We mould and assemble pool cleaners that a large pool-equipment manufacturer sells under its own label. It reopens the price every year. It now wants a tracked pool cleaning robot, fed by a lead from its existing poolside supply, for owners who are tired of brushing and netting by hand. The robot must scrub and vacuum the floor, the walls and the waterline, and keep the dirt in a filter that one person can empty at the poolside without tools. That person also lifts the robot out while it is still full of water.

It lives in chlorinated water, grit and sun. We are a plastics moulder with a hand assembly line. We can't mould two materials in one shot, and we have no ovens or curing line for potted or glued housings.

| Need | Target or limit |
|---|---|
| Volume | 20,000 a year |
| Pool | up to 10 x 5 m, 2 m deep |
| Full clean | within 2 hours |
| Size, lid shut | 440 wide, 430 long, 430 mm high at most |
| Mass, dry, without lead | 8.5 kg at most |
| Water through the filter | at least 15 m³/h |
| Filter | at least 3.5 litres, holds 1 kg of wet debris, stops 0.2 mm grit |
| Supply (existing) | 24 V, 100 W in use, 6.7 A at most; stands 3.5 m from the middle of a long side |
| Protection | electrics IP68 at 2 m; a 12 mm test finger can't reach the pump's moving parts |
| Lifting by hand | 210 N, full of water |
| Pull on the lead | 100 N |
| Cost | €150 ex works, without the poolside supply |

# The design

## What the pool asks for

Floor and walls come to 50 + 60 = 110 m². A brush about 0.32 m wide that covers everything four times in two hours needs 4 × 110 / (0.32 × 7,200) = 0.19 m/s. Four passes is my allowance for an imperfect course.

From the middle of a long side the farthest corner is 7.1 m away. With 2 m of depth and 3.5 m to the supply, that is 12.6 m. A 16 m lead leaves slack for turns. With cores of 1.5 mm² it has 0.37 ohm there and back, and drops 1.5 V at 4 A.

At 2 m the water presses with 20 kPa on anything sealed.

## What stays dry, and where the motors go

| Choice | Option | At the brief's limits | Result |
|---|---|---|---|
| Dry space | whole hull | over 15 litres lifts 147 N; 8.5 kg weighs 83 N | floats |
| | one box in a flooded hull | about 3 litres | chosen |
| Gear motors | end to end | 2 × 192 = 384 mm with seals and pinions; a 440 mm robot has about 357 mm inside | too long |
| | one above and behind the other | box 232 mm wide over its walls | chosen |
| Track driven by | top pulley | 35° of wrap, under two ribs engaged | jumps |
| | rear wheel | 157° of wrap, 14 ribs engaged | chosen |

The filter basket sits ahead of the box, over the inlet. The pump stands on the box and blows upward, so its jet also presses the robot onto a wall.

## Turning the tracks

Each side has a bought 24 V planetary gear motor of 110 rpm and 1.5 N m. A 20-tooth pinion drives a 24-tooth gear on the pulley shaft. Behind the side cover, the pulley's 17 teeth drive a 36-tooth idler and 34 teeth on the rear wheel.

- Speed: 110 × 20/24 × 17/34 = 46 rpm. At the band's 46.5 mm radius that is 0.22 m/s.
- Torque: 1.5 × 1.2 × 2 = 3.6 N m at the wheel, or 77 N a side.
- Need: even the robot's whole dry weight, 73 N, would be 37 N a side.

The pulley's teeth are the most loaded: 1.8 N m at 17 mm is 106 N. Over the idler's 7 mm face that is 106 / (7 × 2 × 0.30) = 25 MPa by Lewis. Right at the root it is higher, an estimated 38 MPa, and 48 MPa at the motors' limit of 1.9 N m, so gear life needs a test.

The price aim decides what these gears are. They are moulded and run open in pool water, all but the pinions on plain plastic bushes or a moulded post, instead of in a second sealed gearbox. Wheels, pulleys and gears are the same left and right, so one tool serves both sides.

Each output shaft leaves the box through two lip seals. One moulded mount carries the gearbox and both shaft bearings, and its nose is centred in the bore that holds the seals. A coupling with 0.3 mm of play passes on torque only.

## Scrubbing without two-shot moulding

The brush halves turn with the front wheels. Each is a hard PP core with soft TPE skins stretched over four ribs, which gives two materials without a two-material press. The cores flood through windows. A row of EPDM rollers behind the inlet is turned by the left track.

## Moving the water

The floor inlet is about 170 × 48 mm inside and narrows to 150 × 28 mm at its top. At 17 m³/h water enters it at about 0.6 m/s and leaves it at 1.2 m/s. It passes a silicone flap, which keeps the dirt in, and then the basket's mesh. The basket's top closes on a ring of 2 mm foam, pressed into a groove under it, since glue doesn't hold on PP. The groove's outer ridge stops on the ledge and leaves the foam 1.5 mm. On a bare ledge, any gap over 0.2 mm would let grit past the mesh.

A 70 mm impeller runs in a 72.4 mm duct. It needs an estimated 0.16 N m at 2,800 rpm, and the motor is rated at 0.2. In use the motor takes about 65 W and gives 47 W at the shaft. The loss, about 18 W, goes through an aluminium bridge into the stream, at 0.5 K/W a rise of 9 K.

Bars under the duct leave gaps of at most 8.8 mm at their inner ends, and the outlet grille's slots are at most 10.3 mm wide.

## Keeping 20 kPa out

A 3 mm box wall spanning 154 mm would see about 40 MPa as a plain strip. Eight outside ribs, 24 mm apart and 9.7 mm deep, bring that to 13 MPa at mid-height, and to about 18 MPa low down at the rear, where they step in to clear the chassis. The cover closes with 14 screws on a 3 mm EPDM cord in a 2.3 mm groove. This joint needs no adhesive.

## Weight in the water, and the climb

Foam in the nose and the handle lifts, and a 0.5 kg steel bar on the box's floor trims. The robot should weigh about 1.5 N under water. That is a small difference between large numbers, so the bar's length is settled in a tank.

The jet gives 1,000 × 0.0047 × 1.2 = 5.6 N, and suction adds an estimated 1 N. At a friction of 0.42 this holds 2.8 N on a wall. A filling filter takes part of it: at 15 m³/h the force falls to 6.6 × (15/17)² = 5.1 N and holds 2.1 N. A 128 mm bar would leave the robot 2.5 N heavy, and it would slide down. At 107 mm the bar is 1 N lighter. Without sand in its basket the robot then holds down to about 12.5 m³/h, and at 15 it needs a friction of 1.5 / 5.1 = 0.29. Sand adds to its weight: 0.1 kg weighs 0.6 N under water, which is all that is left at 15 m³/h. The margin is still thin. That force and the tracks' friction on wet, slick tile have to be measured before release, and the bar cut so that the robot weighs less than the two multiplied, with its nose still rising first and the lightest robot still sinking.

The waterline asks for more. With the brush's axis at the surface, two thirds of the 0.35 litres of nose foam are out of the water. That costs 2.2 N of lift, so the robot weighs at least 3.7 N and needs a friction of 0.56. The foam must move back, since the supply has no power to spare for a stronger jet.

## Lifting it out

The handle leans back 35°, so 210 N acts 54 mm behind its feet: 5.7 N m a leg. Over the foot's 14 mm half depth, plus the direct pull, each M5 bolt sees about 0.5 kN. A stainless plate between deep ribs spreads this under the deck. Flaps in the floor drain the body.

## Materials and processes

At 20,000 a year moulds pay for nearly everything. Weather-resistant ASA is kept for the outside; the hidden structure is cheaper ABS. Shapes have draft, and side holes are kept to where slides can reach.

| Pieces | Material | Process |
|---|---|---|
| Shells, side covers, wheel caps, handle, grille | ASA | injection moulded |
| Chassis, side frames, inlet plate, duct | ABS | injection moulded |
| Motor box and cover | PC-ABS | injection moulded |
| Wheels, pulleys, most gears, latch, hinge blocks, cable clamp | acetal | injection moulded |
| Pinions, motor mounts; impeller | PBT-GF30; PP-GF30 | injection moulded |
| Basket, its top and rails, brush cores and plugs | PP | injection moulded |
| Lid; brush skins; tracks and cable relief | PC; TPE; TPU | injection moulded |
| Rollers, rings, gasket; vent valve, inlet flap | EPDM; silicone | pressed in moulds |
| Drain flaps; inlet and top seals; mesh | silicone; foam; woven PP | die cut |
| Floats | foam | cut |
| Axles and shafts; couplings and heat bridge | stainless 316; aluminium 6061 | turned |
| Foot plates; trim bar | stainless 316; steel S235 | stamped; sawn |
| Latch spring; control board | stainless 304; FR4 | coiled; etched and placed |

Motors, bearings, bushes, seals, connectors, lead, pins and screws are bought.

## Lead and wiring

The 7 mm lead enters through a relief in the deck. A clamp squeezes it by 1.2 mm and takes the pull. It then loops behind the duct to a sealed M12 plug on the box, so a damaged lead is changed without opening the box. One board under the cover feeds all three motors through keyed plugs.

Use takes 2.7 + 2 × 0.6 A plus the board, about 4 A. With every motor at its limit it is 6.1 A.

## Building and servicing it

1. Fit the left frame to the chassis, then its idler gear and wheels. Slide axles, brushes and roller in from the right, then fit the right frame, idler gear and wheels.
2. Fit the pump motor and the board to the box's cover. Build both drives on the bench, fit them in the box, add seals and pinions, close it and leak-test it. Add impeller and duct.
3. Lower the unit into its sockets. Two front feet set the gear centres.
4. Add pulleys, final gears, tracks, side covers and caps, then the inlet and flaps.
5. Fit the joined shells and plug in the lead. Add grille, basket and lid.

The owner lifts the latch, opens the lid and pulls the basket out. Its top unclips by hand, so emptying takes no tools.

## Check against the brief

| Target | Verdict |
|---|---|
| 20,000 a year | moulds suit it; hand assembly, with about 100 screws a robot, has still to be timed |
| Floor, walls, waterline | waterline missed at a friction of 0.42, until the foam is moved back; floor and walls to be tested; where the friction is under 0.23, or under 0.29 with the flow down to 15 m³/h, the robot will stay on the floor, and so it will at that flow with over 0.1 kg of sand in its basket |
| Clean in 2 h | to be tested; four passes take 1.7 h |
| Size | met: 400 × 390 × 383 mm, within 440 × 430 × 430 |
| Mass | met: 7.4 kg by sum of parts, under 8.5 |
| 15 m³/h | to be tested; 17 estimated |
| Filter | volume met: about 4.3 litres for 3.5; 1 kg of debris missed until the basket's ribs are deeper, as below; grit to be tested: the mesh is 0.18 mm, and foam seals the basket's top |
| Supply and reach | reach met: 16 m for 12.6; current not shown: 6.1 A of 6.7 at the motors' set limits, whose tolerance must be kept under 9%; power in use to be tested: an estimated 96 W, or 99 W with the lead's drop, leaves little margin, and a slower pump would lower it, but also the hold on walls |
| IP68 | to be tested |
| Chlorine, grit and sun | not shown: the PC lid needs a UV-stabilised grade, the aluminium bridge anodising, and gears, bushes and shaft seals a life test in gritty pool water |
| Test finger | met: 10.3 mm at the widest slot, under 12 |
| 210 N lift, 100 N on lead | to be tested |
| €150 | not costed: parts, moulds and assembly have to be priced before release; served by open moulded gears, plain bushes, shared tools and ABS inside |

Two more weak spots remain. At the motors' current limit the final gears part by an estimated 1 mm, since their centres run through plastic feet. That brings their contact ratio down to about 1.0 and leaves nothing for moulding scatter, so the box needs a stiffer tie to the side frames. And a filter blocked solid would put more than the 3.5 kPa of full flow on the basket's top and walls, and their ribs can't carry even that. They must be made deeper, to stand the pump's pressure at no flow, which has to be measured. The model that follows doesn't have these deeper ribs yet, and they hold up its release.

design.py (build123d, millimetres) builds the pieces and their assembly, and ends with product, the parts list, where each made piece names the folder of its shop programs. Its other words: bodies: what moves as one, the first standing still; joins: how the copies of a body hold; joints: a tree, each at 0 in the pose drawn; stops: copies that meet at the end of a range; couples: gears, screws, belts and cables; rolls: how it runs on the floor; springs: their two ends; cables: drawn only; order: each copy with the way it comes from, and how far; show: about six seconds of the product at work; along: threaded on before the wire is fixed; limbs: a latch, tab or flap that bends as part of its piece; yearly: how many are made in a year; spec: the ratings, loads, sizes and flows of such a product; drives: what moves each axis; tools: tool points with their payload. Part 1 of 4:

FILE: design.py
"""Tracked pool cleaning robot. X runs across to its left, the front is -Y, Z is up."""

from functools import cache
from math import acos, atan2, cos, degrees, hypot, pi, radians, sin, sqrt, tan

from build123d import *


SIDES = (1, -1)

# Mouldings and their screws
WALL = 2.5
DRAFT, PIN_DRAFT, FINE_DRAFT, SHUT_OFF = 1, 0.75, 0.6, 4  # the last where the mould's halves shut on each other
CORNER_R, ROOT_R = WALL / 2, 0.7  # inside corners between walls; roots of ribs, bosses and teeth
VESTIGE = 0.6  # room over what a gate leaves
SCREW_D, PILOT_D, CLEAR_D, BOSS_D = 3.5, 2.8, 3.9, 7.5
SMALL_SCREW_D, SMALL_PILOT_D, SMALL_CLEAR_D, SMALL_BOSS_D = 2.9, 2.3, 3.2, 6.5
FLOAT_PLAY, WIDE_CLEAR_D = 1.2, 4.5  # more room in the sockets and screw holes that follow a locating one, for the scatter of shrinkage
PILLAR_D = 13  # hollow pillar for a sunk screw, at its top
LAND, GRIP = 2.8, 0.08  # straight length of a moulded seat, and its interference

# Shells. An outline is (half width, front y, rear y, front radius, rear radius).
BASE_Z = 103
BASE_OUTLINE = (165, -177, 160, 66, 36)
CREASE_OUTLINE = (170, -188, 164, 72, 40)
DECK_OUTLINE = (136, -161, 150, 55, 35)
CREASE = (48, 194, 15, 0, 360)  # side view: the knee's y and z, front slope, rear slope, radius
DECK_Z, DECK_SLOPE, DECK_KNEE_Y = 269, 16.5, 56
DECK_LINE = (DECK_KNEE_Y, DECK_Z + DECK_KNEE_Y * tan(radians(DECK_SLOPE)), DECK_SLOPE, DECK_SLOPE, 130)
DECK = Plane(origin=(0, 0, DECK_Z), x_dir=(1, 0, 0), z_dir=(0, -sin(radians(DECK_SLOPE)), cos(radians(DECK_SLOPE))))
SEAM, EDGE_R = 0.3, 2.5
LAP, LAP_INSET, LAP_PLAY, TONGUE = 2, 1.7, 0.15, 1.4  # the shells overlap, so that the pump draws through the inlet
OPENING = (125.5, -138, 31, 44, 10)
OPENING_DEPTH = 14
DECK_LIP, DECK_LIP_HEIGHT = (126.7, -138.6, 32.2, 45, 11.2), 1.5
LEDGE_OPENING = (132, -124, 138, 10, 6)
SHELL_SCREWS = [(s * x, y, z) for x, y, z in ((149, -88, 176), (75, 146, 226)) for s in SIDES]
BODY_SCREWS = [(s * x, y) for x, y in ((149, -34), (149, 122)) for s in SIDES]
BODY_SCREW_Z, BODY_BOSS_TOP, GUSSET_TOP = BASE_Z - 6, BASE_Z + 11, BASE_Z + 47
WEEP_HOLES, WEEP_D = [(x, -171.5) for x in (-75, -25, 25, 75)], 4  # they empty the nose of a lifted robot
NOSE_FLOAT_AT, NOSE_FLOAT_LENGTH, NOSE_FLOAT_SECTION = (80, -150), 90, (32, 60, 6)
NOSE_FLOAT_TOP, NOSE_FENCE, NOSE_RIB_X = BASE_Z + WALL + NOSE_FLOAT_SECTION[1], 14, 25

# Running gear
AXLE_Y, AXLE_Z = 145, 50
PULLEY_AT = (45, 117)
ROLLER_AT = (10, 23)
TRACK_X, TRACK_WIDTH = 168.5, 26
TRACK_END = TRACK_X + TRACK_WIDTH
TRACK_BAND, LUG_HEIGHT, RIB_HEIGHT = 3, 2, 2.4
WHEEL_R, WHEEL_GROOVES = 45, 32
PULLEY_R = 21.75  # to the band: the track's ribs ride on a plain drum
PULLEY_WEB, PULLEY_RIM_R, PULLEY_HUB_R, PULLEY_HUB_X = 3.5, 17, 6, (172.7, 184.3)
ROLLER_GEAR_R, ROLLER_GEAR_GROOVES = 18, 12
GROOVE_DEPTH = 2.8
WHEEL_GROOVE, ROLLER_GROOVE = (1.6, 2.9), (1.6, 3.5)  # half widths: at the floor, and 1 over the rim
DRIVE_GROOVE = (2.3, 2.8)  # flanks of 8 degrees, which the 14 ribs round a drive wheel can't ride up
TRACK_WHEELS = [(-AXLE_Y, AXLE_Z, WHEEL_R), (AXLE_Y, AXLE_Z, WHEEL_R), (*PULLEY_AT, PULLEY_R)]
TRACK_STRETCH = 1.4  # it is that much short at each corner
TRACK_LOOP = [(TRACK_STRETCH - AXLE_Y, AXLE_Z, WHEEL_R), (AXLE_Y - TRACK_STRETCH, AXLE_Z, WHEEL_R),
              (PULLEY_AT[0], PULLEY_AT[1] - TRACK_STRETCH, PULLEY_R)]
FRAME_X, FRAME_FACE = 162.5, 165.5
COVER_X, COVER_FACE = 195.5, 198
WHEEL_FLANGE_R, FLANGE_WINDOWS, FLANGE_WINDOW = 47.5, 16, (2.3, 3.2)
WHEEL_RIM_R, WHEEL_HUB_R, WHEEL_SPOKES, SPOKE_START = 40, 7.5, 8, 22.5
GUIDE_R, GUIDE_ARC = (44.5, 46.5), (-80, 60)  # the frame's rib that keeps the track on a drive wheel
CAP_R, CAP_FACE, CAP_WALL, CAP_HOLE = 39.2, 200, 2.4, 9.6
CAP_RING, CAP_DISH, CAP_FLUTES = (23, 35), 2.5, 36
DIMPLE_D = 35
COVER_NOTCH = [(41, 0), (111, 0), (96, 23), (63, 23)]
COVER_RIBS = [((-92, 92), (20, 121)), ((72, 117), (112, 96)), ((-94, 55), (94, 55))]
FRAME_RIBS = [((-94, 79), (20, 110)), ((-94, 23), (-1, 23)), ((21, 23), (104, 23)), ((-94, 55), (38, 55)), ((-52, 20), (-52, 93)),
              ((38, 20), (38, 90))]
COVER_SCREWS = [(-74, 68), (-18, 42), (24, 80)]  # reached from the basket's well
POST_PLAY, POST_SOCKET = 0.4, (12.3, 2.5)  # sockets for the cover's posts: outside and depth
FRAME_SCREWS = [(-18, 84), (60, 38)]
FRAME_PEGS, PEG_D, PEG_HOLE = [(-72, 42), (100, 76)], 5.95, 6.1
SHAFT_D, RUNNING_BORE = 8, 8.25
ROLLER_BEARING, OUTPUT_BEARING, LIP_SEAL = (8, 22, 7), (8, 16, 5), (8, 22, 7)  # 608, 688 and the shaft seal: bore, outside, width
WHEEL_BUSH, PULLEY_BUSH, BUSH_FLANGE = (15, 17, 12, 23), (8, 10, 10, 15), 1  # flanged plain bushes: bore, outside, length, flange
WHEEL_BUSH_X, PULLEY_BUSH_X = 173.5, (171.5, 185.5)  # where their flanges seat
HUB_END, HUB_WALL_X, HEX_X, HEX_FLATS = 188, 185.5, 148, 12.6
WHEEL_WEB, SPOKE_TOP, CAP_FOOT, CAP_FLOOR = (175, 178), 187, 185, 190
AXLE_SPIGOT_D, AXLE_END = 6, CAP_FLOOR + 0.3
AXLE_SHOULDER, AXLE_THREAD, AXLE_DRILLED, M4_DRILL = 185.3, 11, 13, 3.3

# Brush and roller
BRUSH_R, BRUSH_START, BRUSH_SPLIT, BRUSH_END = 50, 3, 80, 161.5
CORE_R, SKIN_WALL, SKIN_STRETCH, FIN = 33.2, 1.6, 0.66, 1.6  # the skins' bore is 2% under the core
STRAIGHT_FINS, SLANTED_FINS, FIN_SLANT = 20, 16, 28
BRUSH_KEYS, KEY_HEIGHT, KEY_WIDTHS = 4, 1, (5, 1.6)  # they drive the skins
PLUG_FACE = 0.4  # from the robot's middle
PLUG_DISH, PLUG_SLIT = (7, 31, 0.8), (13, 28.8, 1.6)  # from and to a radius, and depth or width
CORE_GUSSETS, FLOOD_WINDOW = 6, (13, 29.3, 20)  # from and to a radius, half angle: the cores fill with water at once
FIN_SLOT, FIN_SLOT_R = (1.5, 2), CORE_R + 6  # its width at the root and at the tip
ROLLER_D, ROLLER_LENGTH, ROLLER_STEP = 26, 88, 106
RING_D, RING_WIDTH, RING_SEAT = 30, 14, 22
ROLLER_STRETCH = 0.05  # share by which rollers and rings are moulded under their seats
ROLLER_SHAFT_END, ROLLER_PIN_X, IDLER_JOURNAL_D = 184, 176, 7.7
ROLLER_GEAR_X, IDLER_SHOULDER = (173.2, 191), 172.8
ROLLER_GEAR_WEB, ROLLER_RIM_R, ROLLER_HUB_R = (180, 183), 13, 6.5

# Final gears
MODULE, PINION_TEETH, GEAR_TEETH, GEAR_X, GEAR_WIDTH = 2, 20, 24, 146, 8
GEAR_HUB, BACKLASH, MESH_PLAY = 7, 0.5, 0.25  # the centres stand MESH_PLAY wide, for the scatter of the mouldings
CENTRES = MODULE * (PINION_TEETH + GEAR_TEETH) / 2 + MESH_PLAY
MOTOR_ANGLE = {1: -60, -1: -3}  # from the pulley to each output shaft
MOTOR_AT = {s: (PULLEY_AT[0] + CENTRES * cos(radians(a)), PULLEY_AT[1] + CENTRES * sin(radians(a))) for s, a in MOTOR_ANGLE.items()}
PIN_D, PIN_LENGTH = 3, 16
CLIP_GROOVE_D, CLIP_GROOVE = 6, 0.8  # DIN 6799, size 6
PULLEY_CLIP_X, OUTPUT_CLIP_X = GEAR_X - CLIP_GROOVE, GEAR_X + GEAR_WIDTH
SHAFT_CHAMFER, EDGE_BREAK = 0.6, 0.4
PULLEY_SHAFT_X = (143, 194)
GEAR_PIN_X, PULLEY_PIN_X = 157.5, 174.3
OUTPUT_SHAFT_X, COUNTERSINK = (95.5, 156.5), 4
COUPLING_X, COUPLING_D = (81, 103.7), 16
COUPLING_STEP, COUPLING_PLAY = 95, 0.3  # beyond the step its bore and pin hole are that much loose: it passes on torque only
SET_SCREW_X, COUPLING_PIN_X, PINION_PIN_X = 87, 99.5, 142.5

# The gear train behind each side cover, from the pulley over an idler to the rear wheel
PULLEY_TEETH, IDLER_TEETH, WHEEL_TEETH = 17, 36, 34
TRAIN_X = WHEEL_WEB[0] - GEAR_WIDTH
IDLER_X, IDLER_HUB_X, IDLER_HUB_D = (167.2, 174.2), (166.7, 176.7), 21.5
IDLER_POST_D, IDLER_POST_END, IDLER_WEB = 16, 181, 3
IDLER_GATE_R, IDLER_GATE_D = 15.5, 3  # a pip on the web takes the gate, clear of the thrust faces
UPPER_CENTRES, LOWER_CENTRES = (MODULE * (teeth + IDLER_TEETH) / 2 + MESH_PLAY for teeth in (PULLEY_TEETH, WHEEL_TEETH))
TRAIN_SPAN = hypot(AXLE_Y - PULLEY_AT[0], AXLE_Z - PULLEY_AT[1])
IDLER_WAY = atan2(AXLE_Z - PULLEY_AT[1], AXLE_Y - PULLEY_AT[0]) - acos((UPPER_CENTRES ** 2 + TRAIN_SPAN ** 2 - LOWER_CENTRES ** 2)
                                                                       / (2 * UPPER_CENTRES * TRAIN_SPAN))
IDLER_AT = (PULLEY_AT[0] + UPPER_CENTRES * cos(IDLER_WAY), PULLEY_AT[1] + UPPER_CENTRES * sin(IDLER_WAY))

# Chassis
TUB_OUTLINE = (161, -126, 156, 8, 32)
FLOOR_Z, ARCH_R = 26, 54
REAR_STEP = (134, 62)  # clears the rear axle
INLET = (87, -80, -28)  # half width, front y, rear y
INLET_SCREWS = [(s * 96, y) for s in SIDES for y in (-72, -36)]
DRAINS = [(s * x, y) for x, y in ((105, 84), (130, -69)) for s in SIDES]  # the front pair is lowest when it hangs by its handle
DRAIN_SIZE = (44, 30)
DRAIN_HOLES = [(x, DRAIN_SIZE[1] / 2 + 7) for x in (-14, 14)]  # from the drain's middle
DRAIN_SCREWS = [(at[0] + x, at[1] + y) for at in DRAINS for x, y in DRAIN_HOLES]
FLAP = 1.5
FLAP_SPIGOT, DRAIN_SPIGOT_D, SPIGOT_PLAY = 1.2, 6, 0.2  # a flap's screws tighten on spigots of this height in its holes
STAND_X, STAND_Y = 80, (-99, ROLLER_AT[0] - 6)  # the two ribs under the basket
BULKHEAD_TOP = 80  # up to that height the rear one runs on to the side walls
FLOOR_WEEPS = [(s * x, 35) for s in SIDES for x in (30, 120)]  # they empty the bays behind the bulkhead

# Motor box
BOX_OUTLINE = (116, 41, 126, 12, 12)
BOX_WALL, BOX_BOTTOM, BOX_TOP, BOX_FLANGE = 3, 42, 196, 10
BOX_COVER_TOP, BOX_CORNER_R = 199.5, BOX_WALL / 2
BOX_STEP, BOX_STEP_X = MOTOR_AT[-1][1] - MOTOR_AT[1][1], -89.5  # the floor rises under the upper motor's mount
BOX_RIBS, BOX_RIB_STEP, BOX_RIB_DEPTH, BOX_RIB_FOOT = 8, 24, 9.7, 36  # against the 20 kPa of 2 m of water
BOX_FEET = [(s * 72, y) for s in SIDES for y in (56, 111)]
BOX_FOOT_Z, SOCKET_DEPTH, SOCKET_PLAY = 32, 3, 0.15  # the front feet stand in a round socket and a slot, which fix the gears' centres
KEEL, KEEL_OFFSET, KEEL_TOP, KEEL_KNEE_Y = 2, 6.5, BOX_BOTTOM - 1, 33  # the chassis has a keel to each side of the feet
BOX_SCREWS = [(x, y) for x in (-113, -72, -24, 24, 72, 113) for y in ((38.5, 128.5) if abs(x) > 100 else (35, 132))] + [(122, 90), (-122, 64)]
GASKET_CORD, GASKET_DEPTH, GASKET_GROOVE, GASKET_OFFSET, GASKET_CORNER_R = 3, 2.3, 3.9, 0.4, 0.6
SEAL_SEAT_X = (123, 138)
MOTOR_FACE_X, MOTOR_PCD, MOTOR_PILOT, MOTOR_SCREW_SEAT = 75, 28, (22, 2.5), 5.8
MOUNT_R, MOUNT_FLANGE, MOUNT_DROP, MOUNT_FOOT, MOUNT_FOOT_END = 18.5, 4.4, 19.5, 3, 98
MOUNT_HOLES = (92.5, 14.5)  # out from the robot's middle, to each side
MOUNT_NOSE_D, MOUNT_NOSE_X, MOUNT_PLAY = 20.5, (111, 122.5), 0.1  # its nose is centred in the bore that holds the seals
OUTPUT_BEARING_X = (104.5, MOUNT_NOSE_X[1] - OUTPUT_BEARING[2])
# With the floats, the ballast leaves the flooded robot 1.5 N heavy in water, three quarters of it on the rear axle, so that its nose climbs
BALLAST, BALLAST_Y, BALLAST_SCREWS, BALLAST_HOLE = (107, 60, 10), 84, (-22, 22), 4
SOCKET_AT, CLAMP_AT = (-76, 64), (55, 118, 250)
CLAMP_HOLES, CLAMP_FOOT, CLAMP_SQUEEZE = [(0, -9.5), (0, 9.5)], 3, 1.2
BOARD_Z, BOARD_THICK = 172, 1.6
BOARD_OUTLINE = (16, 108, 47, 120)  # x from, x to, y from, y to
BOARD_NOTCH_R = 31
BOARD_POSTS = [(22, 52), (103, 52), (103, 115), (42, 115)]
BOARD_PLUGS = {"supply": (38, 53), "pump": (46, 100), "left": (99, 68), "right": (99, 97)}

# Pump
PUMP_Y = 88
PUMP_FACE_Z, PUMP_SHAFT_TOP, PUMP_HOLES, PUMP_PILOT = 188, 237.5, 47.1, (25, 2)
BRIDGE_FLANGE_D, BRIDGE_HUB_D, BRIDGE_BORE = 54, 34, 12
BRIDGE_SHOULDER, BRIDGE_SEAT, BRIDGE_TOP = 194, 196, 211
BRIDGE_RECESS = (PUMP_PILOT[0] + 0.05, PUMP_PILOT[1] + 0.3)
BRIDGE_CORD, BRIDGE_GROOVE = 2.5, 3.6  # O-ring 34 x 2.5, squeezed by a fifth
IMPELLER_D, IMPELLER_Z, IMPELLER_TOP, IMPELLER_BLADES = 70, 222, 238, 3
BLADE_Z, BLADE_RISE, BLADE_THICK = IMPELLER_Z + 7, 3, 2.2
BLADE_CHORDS = ((6, 4), (36, 14))  # radius, half chord: about 17 m3/h at 3.5 kPa, for 0.16 N m with the seals
DUCT_Z, DUCT_BORE, DUCT_SCREW_R = 219, 72.4, 48
DUCT_SCREWS = [(DUCT_SCREW_R * cos(radians(a)), DUCT_SCREW_R * sin(radians(a))) for a in (45, 135, 225, 315)]
GUARD_BARS, GUARD_R = 24, (39.5, 45)
OUTLET_D, OUTLET_Z, GRILLE_TOP = 83, 290, 298
DUCT_VANES_Z, DUCT_TOP = 262, OUTLET_Z
GRILLE_SEAT = OUTLET_Z + 3
CABLE_D, STUB_AT, STUB_Z, STUB_TOP, LEAD_END = 7, (86, 118), 281, 336, 274
STUB_HOLE = 17.5  # the lead's plug passes it

# Lid, in the deck's plane: y climbs the deck, z stands off it
HINGE_AT, HINGE_X, HINGE_WIDTH, HINGE_PAD_Z = (48, 9), 80, 24, 281
HINGE = DECK.from_local_coords((0, *HINGE_AT))
LID_EAR_X = (HINGE_X + HINGE_WIDTH / 2 + 0.4, HINGE_X + HINGE_WIDTH / 2 + 4.4)
HINGE_PIN_SEAT = 3.95
HINGE_SCREWS = [(-6, 15), (6, 15)]  # from the hinge's middle
LID_OUTLINE = (131, -148, 38, 48, 10)
LID_HEIGHT, LID_CURVES = 21, (16, 70, 13)  # how far in its dome curves at the sides, front and rear
LID_OPEN, LID_MOST = 49, 151.5
LID_BAR_X, LID_BAR_THICK = 66, 2.2  # the bar between its hinges
VENT_Y = -50
LATCH_AT, LATCH_WIDTH, LATCH_SWING = (-153.5, 8), 96, 18
HINGE_EAR_R, LATCH_EAR_R = 5, 3.6
LATCH_EAR_X = (LATCH_WIDTH / 2 - 7.4, LATCH_WIDTH / 2 - 3.4)
LATCH_CHEEK, LATCH_PIN = 2.2, 12  # a fork round each ear
LATCH_CHEEK_X = (LATCH_EAR_X[0] - 0.25 - LATCH_CHEEK / 2, LATCH_EAR_X[1] + 0.25 + LATCH_CHEEK / 2)
APRON_Y = LATCH_AT[0] - 4.6  # the apron's inner face
REST_Y, REST_Z, REST_WIDTH = LID_OUTLINE[1] - 0.6, (1.6, 3.4), 12  # the latch's stop, square and well under its pin
HOOK_X, HOOK_WIDTH = 27, 26
SPRING_Y, SPRING_SEATS = -139, (11.8, 19.8)
SPRING_D, SPRING_WIRE, SPRING_FREE = 5, 0.4, 10

# Basket
BASKET_OUTLINE = (109, -129, 23, 36, 8)
BASKET_WALL, BASKET_FLOOR, BASKET_HEAD = 2, 92, 270  # the outline holds at the head
COLLAR, RIM, REBATE, LEDGE = 4.8, -5, -8, -9.5  # the last three from the deck
CORNER_NOTCH = (88, -106, 205)  # the upright notch in each front corner: its inside corner, and its top
NECK, NECK_TOP = (83, -76, -32, 10, 10), 112
FUNNEL_TOP, FUNNEL_PLAY, FUNNEL_LEAD = BASKET_FLOOR + 8, 0.5, 3.5  # its tapered nose centres the basket
FUNNEL_SHOULDER, INLET_SEAL = BASKET_FLOOR - 3, 4  # the shut lid squeezes the foam by a quarter
FUNNEL_CORNER_R = 1
FLAP_SCREWS, FLAP_SPIGOT_D = [(x, -26) for x in (-60, 0, 60)], 5
FLAP_RIBS, FLAP_RIB_STEP, FLAP_RIB_HEIGHT = 11, 15, 3.5
TOP_OUTLINE = (110.8, -137.8, 23.9, 38.5, 10.5)
TOP_RIBS, TOP_BAR_Y = (-51, 0, 51), -53
TOP_SEAL = (1.2, 4.8, 2)  # how far inside the top's outline it starts and ends, and its thickness; it clears the clips' barbs
SEAL_RIDGES = ((0.3, 1.4, LEDGE), (4.6, 5.8, LEDGE + 0.3))  # from and to inside the outline, and foot: they grip the seal by 0.2 a side
CLIP_X, CLIP_WIDTH, CLIP_BARB, CLIP_BARB_WIDTH = 40, 22, 0.8, 16
TOP_TONGUE = (12, 2, 1.2)  # width, length, thickness: two of them hook under the collar's rear
RAIL_X, RAIL_THICK, RAIL_LEGS = 117, 3, (-57, 9)
RAIL_TOP, RAIL_SCREW = 14, -27  # heights over the deck
MESH = 0.3
BASKET_BAR, BASKET_RIB = 152, 4  # height of the level rib, width of all ribs
WINDOW_COLUMNS = {"side": (-88, -38, 12), "front": (-70, -24, 24, 70), "rear": (-96, -48, 0, 48, 96)}
WINDOW_HEIGHTS = {"side": (100, None), "front": (120, 190), "rear": (100, 236)}
WINDOW_DROP = 36  # the side windows end that far under the deck
WALLS = (("left", "side", 1), ("right", "side", -1), ("front", "front", 1), ("rear", "rear", 1))

# Handle, in its own plane: y climbs the legs, z faces forward
HANDLE_LEAN = 35
HANDLE = Plane(origin=(0, 104, 266), x_dir=(1, 0, 0), z_dir=(0, -cos(radians(HANDLE_LEAN)), sin(radians(HANDLE_LEAN))))
LEG_X, LEG_WIDTH, HANDLE_HALF, BAR_Y = 117, 21, 14, (101, 137)
HANDLE_SCREWS = [(0, 119), *[(s * x, y) for s in SIDES for x, y in ((106, 116), (LEG_X, 34))]]
HANDLE_VENTS = (-80, -27, 27, 80)
HANDLE_GATE_X, HANDLE_GATE_WIDTH = 9, 5  # each half's gate faces a pocket in the other
HANDLE_PANEL = (96, 111, 123, 5, 5), 0.7  # outline and depth of the hollow along the bar
FOOT_WALL, NUT_HEIGHT, NUT_WASHER = 3.5, 6.2, 1
NUT_SEAT = FOOT_WALL + 0.15 + NUT_WASHER
NUT_POCKET, WASHER_POCKET, CAGE_RIB, CAGE_WEB = 8.1, 15.3, 1.3, 1.6  # for an ISO 7040 M5 nut and an ISO 7093 washer
FOOT_PLATE, FOOT_PLATE_CORNER, FOOT_PLATE_HOLE = (22, 28, 3), 3, 5.3
FOOT_RIB_X, FOOT_RIB_Y, FOOT_RIB_Z = 12.4, (62, 92), 240  # to each side of a leg; where its edge starts and levels out
FLOAT_X, FLOAT_LENGTH, FLOAT_SECTION = 53, 96, (31, 24, 6)

# Bought units
GEARBOX, MOTOR_CAN, ENCODER = 39.5, 57, 14  # lengths of the 36 mm gear motor
MOTOR_PLUG = (0, -7.2, -GEARBOX - MOTOR_CAN - ENCODER - 4.5)
PUMP_MOTOR_LENGTH, PUMP_FLANGE = 52, 4
PUMP_PLUG = (32, 10, -30)
SOCKET_HEIGHT, PLUG_Z = 13.5, (5, 46)  # M12, T-coded, over the box cover
DRAIN_SCREW, FLAP_SCREW, SCREW_FLANGE = (SCREW_D, 9.5, 9), (SMALL_SCREW_D, 13, 7.5), 0.8  # thread, length, flange; the flange's thickness


# ---------------------------------------------------------------- sketches and features that many pieces share

def lean(height, draft=DRAFT):
    return abs(height) * tan(radians(draft))


def polygon(*points, plane=Plane.XY):
    """A third number is the radius of that corner."""
    face = Face(Wire.make_polygon([plane.from_local_coords(p[:2]) for p in points]))
    for x, y, r in (p for p in points if len(p) == 3):
        face = face.fillet_2d(r, [face.vertices().sort_by_distance(plane.from_local_coords((x, y)))[0]])
    return face


def section(*points):
    """Half section (radius, z), to revolve about Z."""
    return polygon(*points, plane=Plane.XZ)


def turned(*points):
    return Solid.revolve(section(*points), 360, Axis.Z)


def boss(d, root, tip, draft=DRAFT):
    """Round boss, d across at its tip and wider at its root."""
    return turned((0, root), (d / 2 + lean(tip - root, draft), root), (d / 2, tip), (0, tip))


def bore(d, mouth, floor, lead=0.0):
    """Straight hole, with a lead-in chamfer at its mouth."""
    inward = lead if floor > mouth else -lead
    return turned((0, mouth), *([(d / 2 + lead, mouth)] if lead else []), (d / 2, mouth + inward), (d / 2, floor), (0, floor))


def slot(d, travel, mouth, floor, lead):
    """Such a hole, drawn out along X."""
    with BuildSketch() as outline:
        SlotCenterToCenter(travel, d)
    with BuildSketch() as opening:
        SlotCenterToCenter(travel, d + 2 * lead)
    inward = lead if floor > mouth else -lead
    return between(Pos(0, 0, mouth) * opening.face(), *(Pos(0, 0, z) * outline.face() for z in (mouth + inward, floor)))


def seat(d, mouth, floor, lead=0.5):
    """Moulded seat that grips a ring d across: straight at its floor, drafted toward the mouth."""
    inward, r = (1 if floor > mouth else -1), (d - GRIP) / 2
    wide = r + lean(abs(floor - mouth) - LAND - lead)
    return turned((0, mouth), (wide + lead, mouth), (wide, mouth + inward * lead), (r, floor - inward * LAND), (r, floor), (0, floor))


def waisted(d, low, high, land):
    """Moulded hole that is straight between the two heights of its land, and drafted out to each end."""
    ends = [[(d / 2 + lean(z - at, FINE_DRAFT), z)] if abs(z - at) > 0.01 else [] for z, at in zip((low, high), land)]
    return turned((0, low), *ends[0], (d / 2, land[0]), (d / 2, land[1]), *ends[1], (0, high))


def pilot(d, mouth, floor):
    """Long cored hole for a tapping screw: straight at its mouth, then drafted."""
    inward = 1 if floor > mouth else -1
    return turned((0, mouth), (d / 2 + 0.4, mouth), (d / 2, mouth + inward * 0.4), (d / 2, mouth + inward * LAND),
                  (d / 2 - lean(abs(floor - mouth) - LAND, PIN_DRAFT), floor), (0, floor))


def pillar_hollow(root, top, clear=CLEAR_D):
    """The inside of a pillar, up which a screw is driven."""
    return boss(PILLAR_D - 2 * WALL, root, top - WALL, FINE_DRAFT) + bore(clear, top - WALL - 1, top + 1)


def grown(outline, by):
    half, front, rear, front_r, rear_r = outline
    return half + by, front - by, rear + by, front_r and max(front_r + by, 0.5), rear_r and max(rear_r + by, 0.5)


def plan(outline, z=0.0, x=0.0):
    """An outline as a face at height z, centred on x."""
    half, front, rear, front_r, rear_r = outline
    corners = [(1, front, 1, front_r, -90), (1, rear, -1, rear_r, 0), (-1, rear, -1, rear_r, 90), (-1, front, 1, front_r, 180)]
    arcs = [[Vector(x + s * (half - r) + r * cos(radians(a + t)), y + way * r + r * sin(radians(a + t)), z) for t in (0, 45, 90)]
            for s, y, way, r, a in corners]
    edges = []
    for arc, following in zip(arcs, arcs[1:] + arcs[:1]):
        edges += [Edge.make_three_point_arc(*arc)] if arc[0] != arc[2] else []
        edges.append(Edge.make_line(arc[2], following[0]))
    return Face(Wire(edges))


def between(*faces):
    return Solid.make_loft([f.outer_wire() for f in faces], ruled=True)


def drafted(outline, root, tip, draft=DRAFT, x=0.0):
    """Prism that has the outline at its root and narrows toward its tip (or widens, with a negative draft)."""
    return between(plan(outline, root, x), plan(grown(outline, -lean(tip - root, draft)), tip, x))


def block(x, y, z):
    """Box between pairs of coordinates."""
    return Solid.make_box(*(abs(b - a) for a, b in (x, y, z)), Plane((min(x), min(y), min(z))))


def rib(a, b, root, tip, thick=1.4):
    """Drafted rib from a to b, of that thickness at its tip."""
    extra = lean(tip - root, FINE_DRAFT)
    place = Location((*a, 0), degrees(atan2(b[1] - a[1], b[0] - a[0])) - 90)
    return place * drafted((thick / 2 + extra, -extra, hypot(b[0] - a[0], b[1] - a[1]) + extra, 0, 0), root, tip, FINE_DRAFT)


def gusset(a, b, root, low, high):
    """A rib whose edge climbs from low at a to high at b."""
    length, place = hypot(b[0] - a[0], b[1] - a[1]), Location((*a, 0), degrees(atan2(b[1] - a[1], b[0] - a[0])) - 90)
    return rib(a, b, root, high, 1.3) & place * across(polygon((0, root), (length + 2, root), (length + 2, high), (length, high), (0, low)))


def roots(part):
    """The edges along which the last feature meets the piece."""
    return part.edges(Select.NEW)


def lengthwise(edges):
    """Those that don't run across the robot."""
    return [edge for edge in edges if abs((edge % 0.5).X) < 0.5]


def across(face, half=260):
    """A side view (y, z), drawn right across the robot."""
    return Solid.extrude(Plane.YZ.offset(-half) * face, (2 * half, 0, 0))


def slab(face, start, end):
    return Solid.extrude(Pos(0, 0, start) * face, (0, 0, end - start))


def off_deck(low, high):
    """All that lies between two planes parallel to the deck."""
    return DECK * block((-300, 300), (-400, 400), (low, high))


def polar(centre, r, angle):
    return centre[0] + r * cos(radians(angle)), centre[1] + r * sin(radians(angle))


def sector(inner, outer, start, end):
    """The face between two radii and two angles."""
    arcs = [[polar((0, 0), r, a) for a in (start, (start + end) / 2, end)] for r in (inner, outer)]
    return Face(Wire([Edge.make_three_point_arc(*arcs[1]), Edge.make_line(arcs[1][2], arcs[0][2]), Edge.make_three_point_arc(*arcs[0][::-1]),
                      Edge.make_line(arcs[0][0], arcs[1][0])]))


def wraps(circles):
    """The angles at which a taut band meets and leaves each circle (y, z, r), anticlockwise."""
    leave = [degrees(atan2(b[1] - a[1], b[0] - a[0]) - acos((a[2] - b[2]) / hypot(b[0] - a[0], b[1] - a[1])))
             for a, b in zip(circles, circles[1:] + circles[:1])]
    return [(start, start + (end - start) % 360) for start, end in zip(leave[-1:] + leave, leave)]


def band(circles, more=0.0):
    """The face inside a taut band round the circles."""
    arcs = [[polar(c, c[2] + more, t) for t in (a, (a + b) / 2, b)] for c, (a, b) in zip(circles, wraps(circles))]
    return Face(Wire([e for arc, following in zip(arcs, arcs[1:] + arcs[:1])
                      for e in (Edge.make_three_point_arc(*arc), Edge.make_line(arc[2], following[0]))]))


def on_axis(side, at, angle=0.0):
    """Place of a piece whose Z runs outward along a cross axis, from the robot's middle."""
    return Location(Plane(origin=(0, *at), x_dir=(0, cos(radians(angle)), sin(radians(angle))), z_dir=(side, 0, 0)))


def pointing(at, way):
    """Place of a screw or pin whose Z points that way."""
    return Location(Plane(origin=at, z_dir=way))


# ---------------------------------------------------------------- shells

def knee(line, y):
    """Height at y of two slopes that an arc joins."""
    y0, z0, front, rear, r = line
    a, b = radians(front), radians(rear)
    run = r * tan((a + b) / 2)
    start, end = y0 - run * cos(a), y0 + run * cos(b)
    if y <= start or y >= end:
        return z0 - abs(y - y0) * tan(a if y <= start else b)
    return z0 - run * sin(a) - r * cos(a) + sqrt(r * r - (y - start - r * sin(a)) ** 2)


def under(line, lift=0.0):
    """All that lies under such a line, moved off it by lift."""
    y0, z0, front, rear, r = line
    with BuildSketch() as view:
        Polygon((-300, -20), (300, -20), (300, z0 - (300 - y0) * tan(radians(rear))), (y0, z0), (-300, z0 - (300 + y0) * tan(radians(front))),
                align=None)
        fillet(view.vertices().sort_by_distance((y0, z0, 0))[0], r)
        if lift:
            offset(amount=lift, kind=Kind.INTERSECTION)
    return across(view.face())


def round_outline(outline, stretch, t):
    """The point at t (0 to 1) on one of an outline's eight sides and corners."""
    half, front, rear, front_r, rear_r = outline
    corners = [((half - front_r, front + front_r), front_r), ((half - rear_r, rear - rear_r), rear_r), ((rear_r - half, rear - rear_r), rear_r),
               ((front_r - half, front + front_r), front_r)]
    k, straight = divmod(stretch, 2)
    if straight:
        return Vector(polar(*corners[k], 90 * k)) * (1 - t) + Vector(polar(*corners[(k + 1) % 4], 90 * k)) * t
    return Vector(polar(*corners[k], 90 * (k - 1 + t)))


@cache
def flank(outline, height, low, high, inset):
    """The wall of straight lines from the crease to another outline, carried on to two level planes."""
    def point(stretch, t, z):
        a = round_outline(grown(CREASE_OUTLINE, -inset), stretch, t) + Vector(0, 0, knee(CREASE, round_outline(CREASE_OUTLINE, stretch, t).Y))
        b = round_outline(grown(outline, -inset), stretch, t) + Vector(0, 0, height(round_outline(outline, stretch, t).Y))
        return a + (b - a) * ((z - a.Z) / (b.Z - a.Z))

    steps = [k / 8 for k in range(9)]
    return Solid.make_loft([Wire([Edge.make_spline([point(stretch, t, z) for t in steps], parameters=steps) for stretch in range(8)])
                            for z in (low, high)], ruled=True)


def deck_height(y):
    return knee(DECK_LINE, y)


def base_height(y):
    return BASE_Z


@cache
def upper_body(inset):
    """The upper shell as a solid, or what lies that far inside it."""
    pad = grown((HINGE_WIDTH / 2 + 2, HINGE.Y - 6, HINGE.Y + 23, 3, 3), -inset)
    with BuildPart() as body:
        add(flank(DECK_OUTLINE, deck_height, 120, 292, inset * 1.07))
        add(under(DECK_LINE, -inset), mode=Mode.INTERSECT)
        brow = [e for e in body.edges() if e.geom_type != GeomType.LINE and e.bounding_box().min.Z > 200]
        if not inset:
            fillet(brow, EDGE_R)
            add(slab(plan(DECK_LIP), 190, 290) & off_deck(-2, DECK_LIP_HEIGHT))
        if inset == WALL:
            fillet(brow, CORNER_R)
        add([Pos(0, PUMP_Y) * boss(OUTLET_D - 2 * inset, 255, OUTLET_Z - inset, 2), Pos(STUB_AT) * boss(26 - 2 * inset, 255, STUB_Z - inset, 2)])
        if not inset:
            fillet(roots(body), ROOT_R)
        for side in SIDES:
            add(drafted(pad, HINGE_PAD_Z - inset, 268, -2, side * HINGE_X))
            # notch for the handle's foot
            half, back = LEG_WIDTH / 2 + 0.4 + inset, -HANDLE_HALF - 0.4 - inset
            floor, mouth = (polygon(*[(side * LEG_X + s * (half + flare), t) for s, t in ((-1, back), (1, back), (1, 30), (-1, 30))],
                                    plane=Plane.XZ.offset(-y)) for y, flare in ((-inset, 0), (22, 0.8)))
            add(HANDLE * between(floor, mouth), mode=Mode.SUBTRACT)
        well = drafted(grown(OPENING, inset), 285, 190, FINE_DRAFT) & off_deck(-OPENING_DEPTH - inset, 90)
        if not inset:
            well = well.fillet(ROOT_R, well.faces().filter_by(DECK).edges())
        add(well, mode=Mode.SUBTRACT)
        if inset == WALL:
            fillet(roots(body), ROOT_R)
    return body.part


def hook_slots():
    """Slots in the deck for the latch's hooks."""
    y = DECK.from_local_coords((0, LATCH_AT[0], 0)).Y
    return [drafted((HOOK_WIDTH / 2 + 1, y - 11.1, y - 1.7, 1, 1), 215, 235, -DRAFT, s * HOOK_X) for s in SIDES]


def hinge_screws():
    return [(s * HINGE_X + x, HINGE.Y + y) for s in SIDES for x, y in HINGE_SCREWS]


def foot_holes():
    """Upright holes for the handle's leaning bolts."""
    y = HANDLE.origin.Y
    return [drafted((2.8, y - 4.9, y + 3.4, 2.5, 2.5), 255, 275, -DRAFT, s * LEG_X) for s in SIDES]


def over_crease(inset, depth):
    """All that lies that far inside the crease, from that depth under it upward."""
    return slab(plan(grown(CREASE_OUTLINE, -inset)), BASE_Z, 220) - under(CREASE, -depth)


def make_upper_shell():
    with BuildPart() as shell:
        add(upper_body(0))
        add(upper_body(WALL), mode=Mode.SUBTRACT)
        add(under(CREASE, SEAM), mode=Mode.SUBTRACT)
        tongue = over_crease(LAP_INSET + LAP_PLAY, LAP - SEAM) - slab(plan(grown(CREASE_OUTLINE, -LAP_INSET - LAP_PLAY - TONGUE)), BASE_Z, 220)
        add(tongue & (upper_body(WALL / 2) + under(CREASE, SEAM + 0.1)))
        # basket opening, pump outlet, cable hole, latch slots, bolt holes
        add(slab(plan(grown(OPENING, -1.8)), 190, 290) & off_deck(-OPENING_DEPTH - WALL - 1, 1 - OPENING_DEPTH), mode=Mode.SUBTRACT)
        with Locations((0, PUMP_Y)):
            add(bore(OUTLET_D - 2 * WALL - 1, OUTLET_Z + 1, OUTLET_Z - WALL - 1), mode=Mode.SUBTRACT)
        with Locations(STUB_AT):
            add(bore(STUB_HOLE, STUB_Z + 1, STUB_Z - WALL - 1), mode=Mode.SUBTRACT)
        add(hook_slots() + foot_holes(), mode=Mode.SUBTRACT)
        # buttresses behind the handle's legs
        for side in SIDES:
            add(rib((side * LEG_X, 127), (side * LEG_X, 139), 255, 281,
                    3) - upper_body(WALL / 2) - HANDLE * block((-150, 150), (-20, 60), (-HANDLE_HALF - 0.6, 30)))
        # a deep rib on each side of each foot's plate carries the handle's moment to the walls
        start, level = FOOT_RIB_Y
        edge = across(polygon((start, deck_height(start) - WALL / 2), (level, FOOT_RIB_Z), (170, FOOT_RIB_Z), (170, 290), (start, 290)))
        for x in (s * LEG_X + k * FOOT_RIB_X for s in SIDES for k in SIDES):
            add(rib((x, start), (x, 165), 285, FOOT_RIB_Z) & edge & upper_body(WALL / 2))
        # ribs that hold the nose floats down
        for x in (s * NOSE_FLOAT_AT[0] + k * NOSE_RIB_X for s in SIDES for k in SIDES):
            add(rib((x, -185), (x, NOSE_FLOAT_AT[1] + 3), 235, NOSE_FLOAT_TOP, 1.2) & upper_body(WALL / 2))
        # saddle of the cable clamp, braced against a pull on the lead
        at, saddle = Pos(*CLAMP_AT[:2]), CLAMP_AT[2]
        posts = [Pos(*hole) * (boss(BOSS_D, 275, saddle, FINE_DRAFT) + rib((-13, 0), (13, 0), 275, saddle + 3)) for hole in CLAMP_HOLES]
        add(at * (rib(*CLAMP_HOLES, 275, saddle, 1.8) + posts - on_axis(1, (0, saddle - 1)) * bore(CABLE_D, -2, 2)) & upper_body(WALL / 2))
        add([at * Pos(*hole) * pilot(PILOT_D, saddle, 275) & upper_body(WALL + 0.2) for hole in CLAMP_HOLES], mode=Mode.SUBTRACT)
        # bosses for the lower shell and the hinge blocks
        for x, y, z in SHELL_SCREWS:
            add(Pos(x, y) * boss(BOSS_D - 0.5, z + 40, z, FINE_DRAFT) & upper_body(WALL / 2))
            add(Pos(x, y) * pilot(PILOT_D, z, z + 40) & upper_body(WALL + 0.2), mode=Mode.SUBTRACT)
        with Locations(*hinge_screws()):
            add(boss(SMALL_BOSS_D, HINGE_PAD_Z - 1, HINGE_PAD_Z - 13))
            add(bore(SMALL_PILOT_D, HINGE_PAD_Z, HINGE_PAD_Z - 11.5, 0.3), mode=Mode.SUBTRACT)
    return shell.part


@cache
def lower_body(inset):
    """The lower shell as a solid, with the recess that each track runs in."""
    with BuildPart() as body:
        add(flank(BASE_OUTLINE, base_height, BASE_Z - 3, 200, inset * 1.03))
        add(block((-250, 250), (-260, 260), (90, BASE_Z + inset)), mode=Mode.SUBTRACT)
        floor = Plane(origin=(TUB_OUTLINE[0] - inset, 0, BASE_Z), x_dir=(0, 1, 0), z_dir=(cos(radians(DRAFT)), 0, -sin(radians(DRAFT))))
        recess = floor * Pos(0, -BASE_Z) * between(band(TRACK_WHEELS, -2 + inset * 0.4), Pos(0, 0, 14) * band(TRACK_WHEELS, 20 + inset * 0.4))
        add([recess, recess.mirror(Plane.YZ)], mode=Mode.SUBTRACT)
        if inset == WALL:
            fillet(body.faces().filter_by(Plane.XY).sort_by(Axis.Z)[0].edges(), CORNER_R)
    return body.part


def gear_ways():
    """Openings in the lower shell for the final gears and the pulley shafts"""
    (y, z), foot = PULLEY_AT, BASE_Z - 5
    half = 12 + lean(z + 12 - foot, SHUT_OFF)
    with BuildSketch() as notch:
        Polygon((y - half, foot), (y + half, foot), (y + 12, z + 12), (y - 12, z + 12), align=None)
        fillet(notch.vertices().group_by(Axis.Y)[-1], 9)
    ledge = block((-158.3, 158.3), (y - 30, y + 68), (BASE_Z - 1, BASE_Z + WALL + 0.5))
    return [ledge, *(across(notch.face()) & drafted((12, y - 20, y + 20, 0, 0), BASE_Z - 6, z + 15, SHUT_OFF, s * 166) for s in SIDES)]


def make_lower_shell():
    with BuildPart() as shell:
        add(lower_body(0))
        add(lower_body(WALL), mode=Mode.SUBTRACT)
        add(under(CREASE), mode=Mode.INTERSECT)
        add([over_crease(LAP_INSET, LAP), slab(plan(LEDGE_OPENING), BASE_Z - 1, BASE_Z + WALL + 1), *gear_ways()], mode=Mode.SUBTRACT)
        # pillars up to the upper shell, and bosses that stand on the chassis
        add([Pos(x, y) * boss(PILLAR_D, BASE_Z + 1, z, FINE_DRAFT) for x, y, z in SHELL_SCREWS])
        fillet(roots(shell), ROOT_R)
        with Locations(*BODY_SCREWS):
            add([boss(BOSS_D, BASE_Z + 1, BODY_SCREW_Z), boss(BOSS_D, BASE_Z + 1, BODY_BOSS_TOP)])
        fillet(roots(shell), ROOT_R)
        # gussets carry the load of a lifted robot from the bosses and the rear pillars into the walls
        side, rear = BASE_OUTLINE[0] + 3, BASE_OUTLINE[2] + 3
        ties = [*(((x, y), (side * x / abs(x), y)) for x, y in BODY_SCREWS), *(((x, y), (x - 10 * x / abs(x), rear)) for x, y in BODY_SCREWS[2:])]
        add([gusset(a, b, BASE_Z + 1, BODY_BOSS_TOP - 1, GUSSET_TOP) & lower_body(WALL / 2) for a, b in ties])
        add([rib((x, y), (x, rear), BASE_Z + 1, GUSSET_TOP, 1.3) & lower_body(WALL / 2) for x, y, _ in SHELL_SCREWS[2:]])
        add([Pos(x, y) * pillar_hollow(BASE_Z - 1, z) for x, y, z in SHELL_SCREWS], mode=Mode.SUBTRACT)
        with Locations(*BODY_SCREWS):
            add(bore(PILOT_D, BODY_SCREW_Z, BODY_BOSS_TOP - 2, 0.4), mode=Mode.SUBTRACT)
        with Locations(*[(s * NOSE_FLOAT_AT[0], NOSE_FLOAT_AT[1]) for s in SIDES]):  # fences round the nose floats
            x, y = NOSE_FLOAT_LENGTH / 2 + 1.1, NOSE_FLOAT_SECTION[0] / 2 + 1.1
            add([rib(a, b, BASE_Z + 1, BASE_Z + WALL + NOSE_FENCE) for s in SIDES
                 for a, b in (((-NOSE_RIB_X, s * y), (NOSE_RIB_X, s * y)), ((s * x, -y / 2), (s * x, y / 2)))])
        with Locations(*WEEP_HOLES):
            add(bore(WEEP_D, BASE_Z - 1, BASE_Z + WALL + 0.1), mode=Mode.SUBTRACT)
    return shell.part


# ---------------------------------------------------------------- chassis

def tub_side(z):
    """x of the chassis's drafted side at height z."""
    return TUB_OUTLINE[0] - lean(BASE_Z - z, FINE_DRAFT)


@cache
def tub_body(inset):
    """The chassis as a solid: brush arch, floor, roller tunnel and the step over the rear axle."""
    r, floor, (step_y, step_z), y = ARCH_R + inset, FLOOR_Z + inset, REAR_STEP, ROLLER_AT[0]
    arch = [polar((-AXLE_Y, AXLE_Z), r, a) for a in (80, 40, 3)]
    tunnel, convex = RING_D / 2 + 3 + inset, CORNER_R + WALL - inset
    span = sqrt(tunnel ** 2 - (floor - ROLLER_AT[1]) ** 2)
    with BuildSketch() as view:
        with BuildLine():
            ThreePointArc(*arch)
            Polyline(arch[2], (arch[2][0] + lean(arch[2][1] - floor, 3), floor), (y - span, floor))
            ThreePointArc((y - span, floor), polar(ROLLER_AT, tunnel, 90), (y + span, floor))
            Polyline((y + span, floor), (step_y - 8 - inset * 0.4, floor), (step_y - inset, floor + 8 - inset * 0.6),
                     (step_y + 1 - inset, step_z + inset), (170, step_z + 10 + inset), (170, 130), (arch[0][0], 130), arch[0])
        make_face()
        # the wall keeps its thickness round each corner
        fillet([v for v in view.vertices() if v.Y < floor + 9], convex + 0.25)
        fillet(view.vertices().sort_by_distance((step_y + 1 - inset, step_z + inset, 0))[0], CORNER_R + inset)
    top = BASE_Z + 5
    with BuildPart() as body:
        add(drafted(grown(TUB_OUTLINE, lean(top - BASE_Z, FINE_DRAFT) - inset), top, 10, FINE_DRAFT))
        add(across(view.face()), mode=Mode.INTERSECT)
        fillet(roots(body), convex)
        if not inset:
            split(bisect_by=Plane.XY.offset(BASE_Z), keep=Keep.BOTTOM)
    return body.part


def side_holes():
    """Holes through the chassis's left wall, for the side frame's screws and pegs. The rear peg locates it; the front one lies in a slot."""
    front, rear = FRAME_PEGS
    toward = degrees(atan2(rear[1] - front[1], rear[0] - front[0]))
    with BuildSketch() as oblong:
        SlotCenterToCenter(FLOAT_PLAY, PEG_HOLE)
    sizes = ((WIDE_CLEAR_D, COVER_SCREWS + FRAME_SCREWS), (PEG_HOLE, [rear]))
    return [on_axis(1, front, toward) * slab(oblong.face(), 155, 165), *(on_axis(1, at) * bore(d, 165, 155) for d, places in sizes for at in places)]


def chassis_hollows():
    """What the sunk screws are driven up through."""
    pillars = ((BODY_SCREWS, BODY_SCREW_Z, CLEAR_D), (BOX_FEET, BOX_FOOT_Z, WIDE_CLEAR_D))
    return [Pos(x, y) * pillar_hollow(FLOOR_Z - 2, z, clear) for places, z, clear in pillars for x, y in places]


def box_sockets():
    """The left front foot of the motor box is located, the right one slides across the robot, and the rear pair floats"""
    d, depth = BOSS_D + SOCKET_PLAY, (BOX_FOOT_Z + SOCKET_DEPTH, BOX_FOOT_Z, 0.8)
    floating = bore(d + FLOAT_PLAY, *depth)
    return [Pos(at) * socket for at, socket in zip(BOX_FEET, (bore(d, *depth), floating, slot(d, FLOAT_PLAY, *depth), floating))]

def keels():
    """They carry the motor box's feet from the rear step to the bulkhead, which they climb"""
    front, rear = STAND_Y[1], REAR_STEP[0] + WALL
    view = polygon((front, FLOOR_Z), (rear, FLOOR_Z), (rear, KEEL_TOP), (KEEL_KNEE_Y, KEEL_TOP, 10), (front, BULKHEAD_TOP))
    edge = KEEL - 2 * lean(BULKHEAD_TOP - KEEL_TOP, FINE_DRAFT)
    lines = [x + s * KEEL_OFFSET for x, _ in BOX_FEET[::2] for s in SIDES]
    return [rib((x, front), (x, rear), FLOOR_Z + 1, BULKHEAD_TOP, edge) & across(view) & tub_body(WALL / 2) for x in lines]


def make_chassis():
    with BuildPart() as chassis:
        add(tub_body(0))
        add(tub_body(WALL), mode=Mode.SUBTRACT)
        # two ribs that the basket stands on; the rear one is the bulkhead
        front, rear = (rib((-half, y), (half, y), 30, BASKET_FLOOR, 1.6) for half, y in zip((STAND_X, TUB_OUTLINE[0]), STAND_Y))
        rear -= [block((s * STAND_X, s * 200), (-50, 50), (BULKHEAD_TOP, BASE_Z)) for s in SIDES]
        for each in (front, rear):
            add(each & tub_body(WALL / 2))
            fillet(roots(chassis), ROOT_R)
        # pillars under the shells and, between its keels, under the motor box; bosses for the inlet plate
        for places, z, braces in ((BODY_SCREWS, BODY_SCREW_Z, []), (BOX_FEET, BOX_FOOT_Z + SOCKET_DEPTH, keels())):
            add([*braces, *(Pos(x, y) * boss(PILLAR_D, FLOOR_Z + 1, z, FINE_DRAFT) & tub_body(WALL / 2) for x, y in places)])
            fillet([edge for edge in roots(chassis) if abs((edge @ 0.5).Z - z) > 0.01], ROOT_R)
        add([rib((x, y), (TUB_OUTLINE[0] * x / abs(x), y), FLOOR_Z + 1, BODY_SCREW_Z, 1.1) & tub_body(WALL / 2) for x, y in BODY_SCREWS])
        add([*chassis_hollows(), *box_sockets()], mode=Mode.SUBTRACT)
        with Locations(*INLET_SCREWS):
            add(boss(BOSS_D, FLOOR_Z + 1, FLOOR_Z + 14))
            fillet(roots(chassis), ROOT_R)
            add(bore(PILOT_D, FLOOR_Z, FLOOR_Z + 12, 0.4), mode=Mode.SUBTRACT)
        # the inlet, with a lead-in that clears the root of the funnel
        opening = grown((*INLET, 8, 8), 0.3)
        add(between(plan(grown(opening, CORNER_R), FLOOR_Z), plan(opening, FLOOR_Z + CORNER_R), plan(opening, FLOOR_Z + WALL + 1)), mode=Mode.SUBTRACT)
        # drain slots and weep holes, and bosses with spigots for the flaps
        with BuildSketch(Plane.XY.offset(FLOOR_Z)):
            with Locations(*DRAINS):
                with GridLocations(10, 0, 4, 1):
                    SlotOverall(DRAIN_SIZE[1], 6, rotation=90)
            with Locations(*FLOOR_WEEPS):
                Circle(WEEP_D / 2)
        extrude(amount=WALL, mode=Mode.SUBTRACT)
        with Locations(*DRAIN_SCREWS):
            add(boss(BOSS_D, FLOOR_Z + 1, FLOOR_Z + 11))
            fillet(roots(chassis), ROOT_R)
            add(boss(DRAIN_SPIGOT_D, FLOOR_Z, FLOOR_Z - FLAP_SPIGOT))
            add(bore(PILOT_D, FLOOR_Z - FLAP_SPIGOT, FLOOR_Z + 9, 0.4), mode=Mode.SUBTRACT)
        add([*side_holes(), *(hole.mirror(Plane.YZ) for hole in side_holes())], mode=Mode.SUBTRACT)
    return chassis.part


def funnel(inset):
    """The inlet's funnel, from the floor up to a shoulder for the seal, and its nose in the basket's neck."""
    foot, shoulder = (grown((*INLET, 8, 8), by - inset) for by in (0.2, -1))
    nose = grown(NECK, -BASKET_WALL - FUNNEL_PLAY - inset)
    low, high = FUNNEL_SHOULDER - 1.9 * inset, FUNNEL_SHOULDER - inset
    body = between(plan(foot, FLOOR_Z - WALL - inset / 10), plan(shoulder, low), *([plan(nose, high)] if inset else []))
    return body + between(plan(nose, high), plan(grown(nose, -0.1), BASKET_FLOOR + 0.5), plan(grown(nose, -FUNNEL_LEAD), FUNNEL_TOP + inset / 10))


def make_inlet_plate():
    half, front, rear = INLET
    with BuildPart() as plate:
        extrude(plan((half + 18, front - 7, rear + 7, 8, 8), FLOOR_Z - WALL), WALL, dir=(0, 0, 1))
        add(funnel(0))
        add(funnel(2), mode=Mode.SUBTRACT)
        flange, shoulder = (plate.faces().filter_by_position(Axis.Z, z - 0.01, z + 0.01).filter_by(Plane.XY)[0] for z in (FLOOR_Z, FUNNEL_SHOULDER))
        eave = plate.edges().filter_by_position(Axis.Z, FUNNEL_SHOULDER - 4, FUNNEL_SHOULDER - 3.5)
        fillet([*flange.inner_wires().edges(), *shoulder.inner_wires().edges(), *eave], FUNNEL_CORNER_R)
        for x in (-half / 3, half / 3):  # webs that keep out what would jam the flap
            add(rib((x, front), (x, rear), FUNNEL_TOP, FLOOR_Z - WALL, 1.1) & funnel(1))
            fillet(lengthwise(roots(plate)), ROOT_R)
        with Locations(*INLET_SCREWS):
            add(bore(CLEAR_D, FLOOR_Z, FLOOR_Z - WALL), mode=Mode.SUBTRACT)
    return plate.part


def make_inlet_seal():
    """Soft closed-cell foam between the funnel's shoulder and the basket's floor"""
    with BuildPart() as seal:
        with BuildSketch():
            add(plan(grown((*INLET, 8, 8), -0.5)))
            add(plan(grown(NECK, 0.05 - BASKET_WALL - FUNNEL_PLAY)), mode=Mode.SUBTRACT)
        extrude(amount=INLET_SEAL)
    return seal.part


def make_drain_flap():
    with BuildPart() as flap:
        with BuildSketch():
            with Locations((0, 4.5)):
                RectangleRounded(DRAIN_SIZE[0], DRAIN_SIZE[1] + 17, 5)
            with Locations(*DRAIN_HOLES):
                Circle((DRAIN_SPIGOT_D + SPIGOT_PLAY) / 2, mode=Mode.SUBTRACT)
        extrude(amount=FLAP)
    return flap.part


# ---------------------------------------------------------------- track sides: X and Y are the side view, Z runs outward

def track_ribs():
    """Middle of the band and its outward angle at each of the track's evenly spaced ribs."""
    circles = [(y, z, r + TRACK_BAND / 2) for y, z, r in TRACK_LOOP]
    turns, stretches = wraps(circles), []
    for c, following, (a, b) in zip(circles, circles[1:] + circles[:1], turns):
        stretches.append((radians(b - a) * c[2], lambda t, c=c, a=a, b=b: (polar(c, c[2], a + (b - a) * t), a + (b - a) * t)))
        start, end = Vector(polar(c, c[2], b)), Vector(polar(following, following[2], b))
        stretches.append(((end - start).length, lambda t, p=start, q=end, b=b: (tuple(p + (q - p) * t)[:2], b)))
    length = sum(run for run, _ in stretches)
    fitted = length + band(TRACK_WHEELS).outer_wire().length - band(TRACK_LOOP).outer_wire().length
    count, ribs = round(fitted / (2 * pi * circles[0][2] / WHEEL_GROOVES)), []
    for k in range(count):
        s, i = k * length / count, 0
        while s > stretches[i][0]:
            s, i = s - stretches[i][0], i + 1
        ribs.append(stretches[i][1](s / stretches[i][0]))
    return ribs


def groove_angle(centre, r, toward):
    """Angle of the groove that holds the track's rib nearest to that direction."""
    aim = polar(centre, r, toward)
    (y, z), _ = min(track_ribs(), key=lambda each: hypot(each[0][0] - aim[0], each[0][1] - aim[1]))
    return degrees(atan2(z - centre[1], y - centre[0]))


def make_track():
    """An endless loop, drawn and moulded in the shape that it runs in rather than round"""
    inner, outer = -TRACK_BAND / 2, TRACK_BAND / 2
    with BuildPart() as track:
        with BuildSketch():
            add(band(TRACK_LOOP, TRACK_BAND))
            add(band(TRACK_LOOP), mode=Mode.SUBTRACT)
            with Locations(*[Location((*at, 0), angle) for at, angle in track_ribs()]):
                Polygon((0, -3.2), (outer + LUG_HEIGHT, -2.3), (outer + LUG_HEIGHT, 2.3), (0, 3.2), align=None)  # tread lug
                Polygon((0, 1.85), (inner - RIB_HEIGHT, 1.3), (inner - RIB_HEIGHT, -1.3), (0, -1.85), align=None)  # drive rib
        extrude(amount=TRACK_WIDTH)
    return track.part


def grooves(r, count, root, tip, widths):
    """Drafted grooves for the track's ribs, wider than these: a loose mesh."""
    def groove(z, more):
        floor, narrow, wide = r - GROOVE_DEPTH - more, widths[0] + more, widths[1] + more * 1.2
        return Pos(0, 0, z) * polygon((floor, -narrow, ROOT_R), (r + 1, -wide), (r + 1, wide), (floor, narrow, ROOT_R))

    return [Rot(0, 0, 360 * k / count) * between(groove(root, 0), groove(tip + 0.5, lean(tip - root, FINE_DRAFT))) for k in range(count)]


def bush_seat(bush, flange):
    """Through bore that grips a plain bush: the mould's pins meet in its middle, and their draft is less than the interference."""
    d, middle = bush[1] - GRIP, (FRAME_X + flange) / 2
    return waisted(d, FRAME_X, flange, (middle - LAND, middle + LAND)) + turned((0, flange), (d / 2 + 0.4, flange), (d / 2 - 0.1, flange - 0.5), (0, flange - 0.5))


def post_sockets():
    """The idler's post locates the cover. The farthest socket is a slot toward it, which clocks the cover; the others float"""
    (far, *near), d, depth = COVER_SCREWS, BOSS_D + POST_PLAY, (FRAME_FACE + POST_SOCKET[1], FRAME_FACE, 0.5)
    toward = degrees(atan2(IDLER_AT[1] - far[1], IDLER_AT[0] - far[0]))
    return [Location((*far, 0), toward) * slot(d, FLOAT_PLAY, *depth), *(Pos(at) * bore(d + FLOAT_PLAY, *depth) for at in near)]
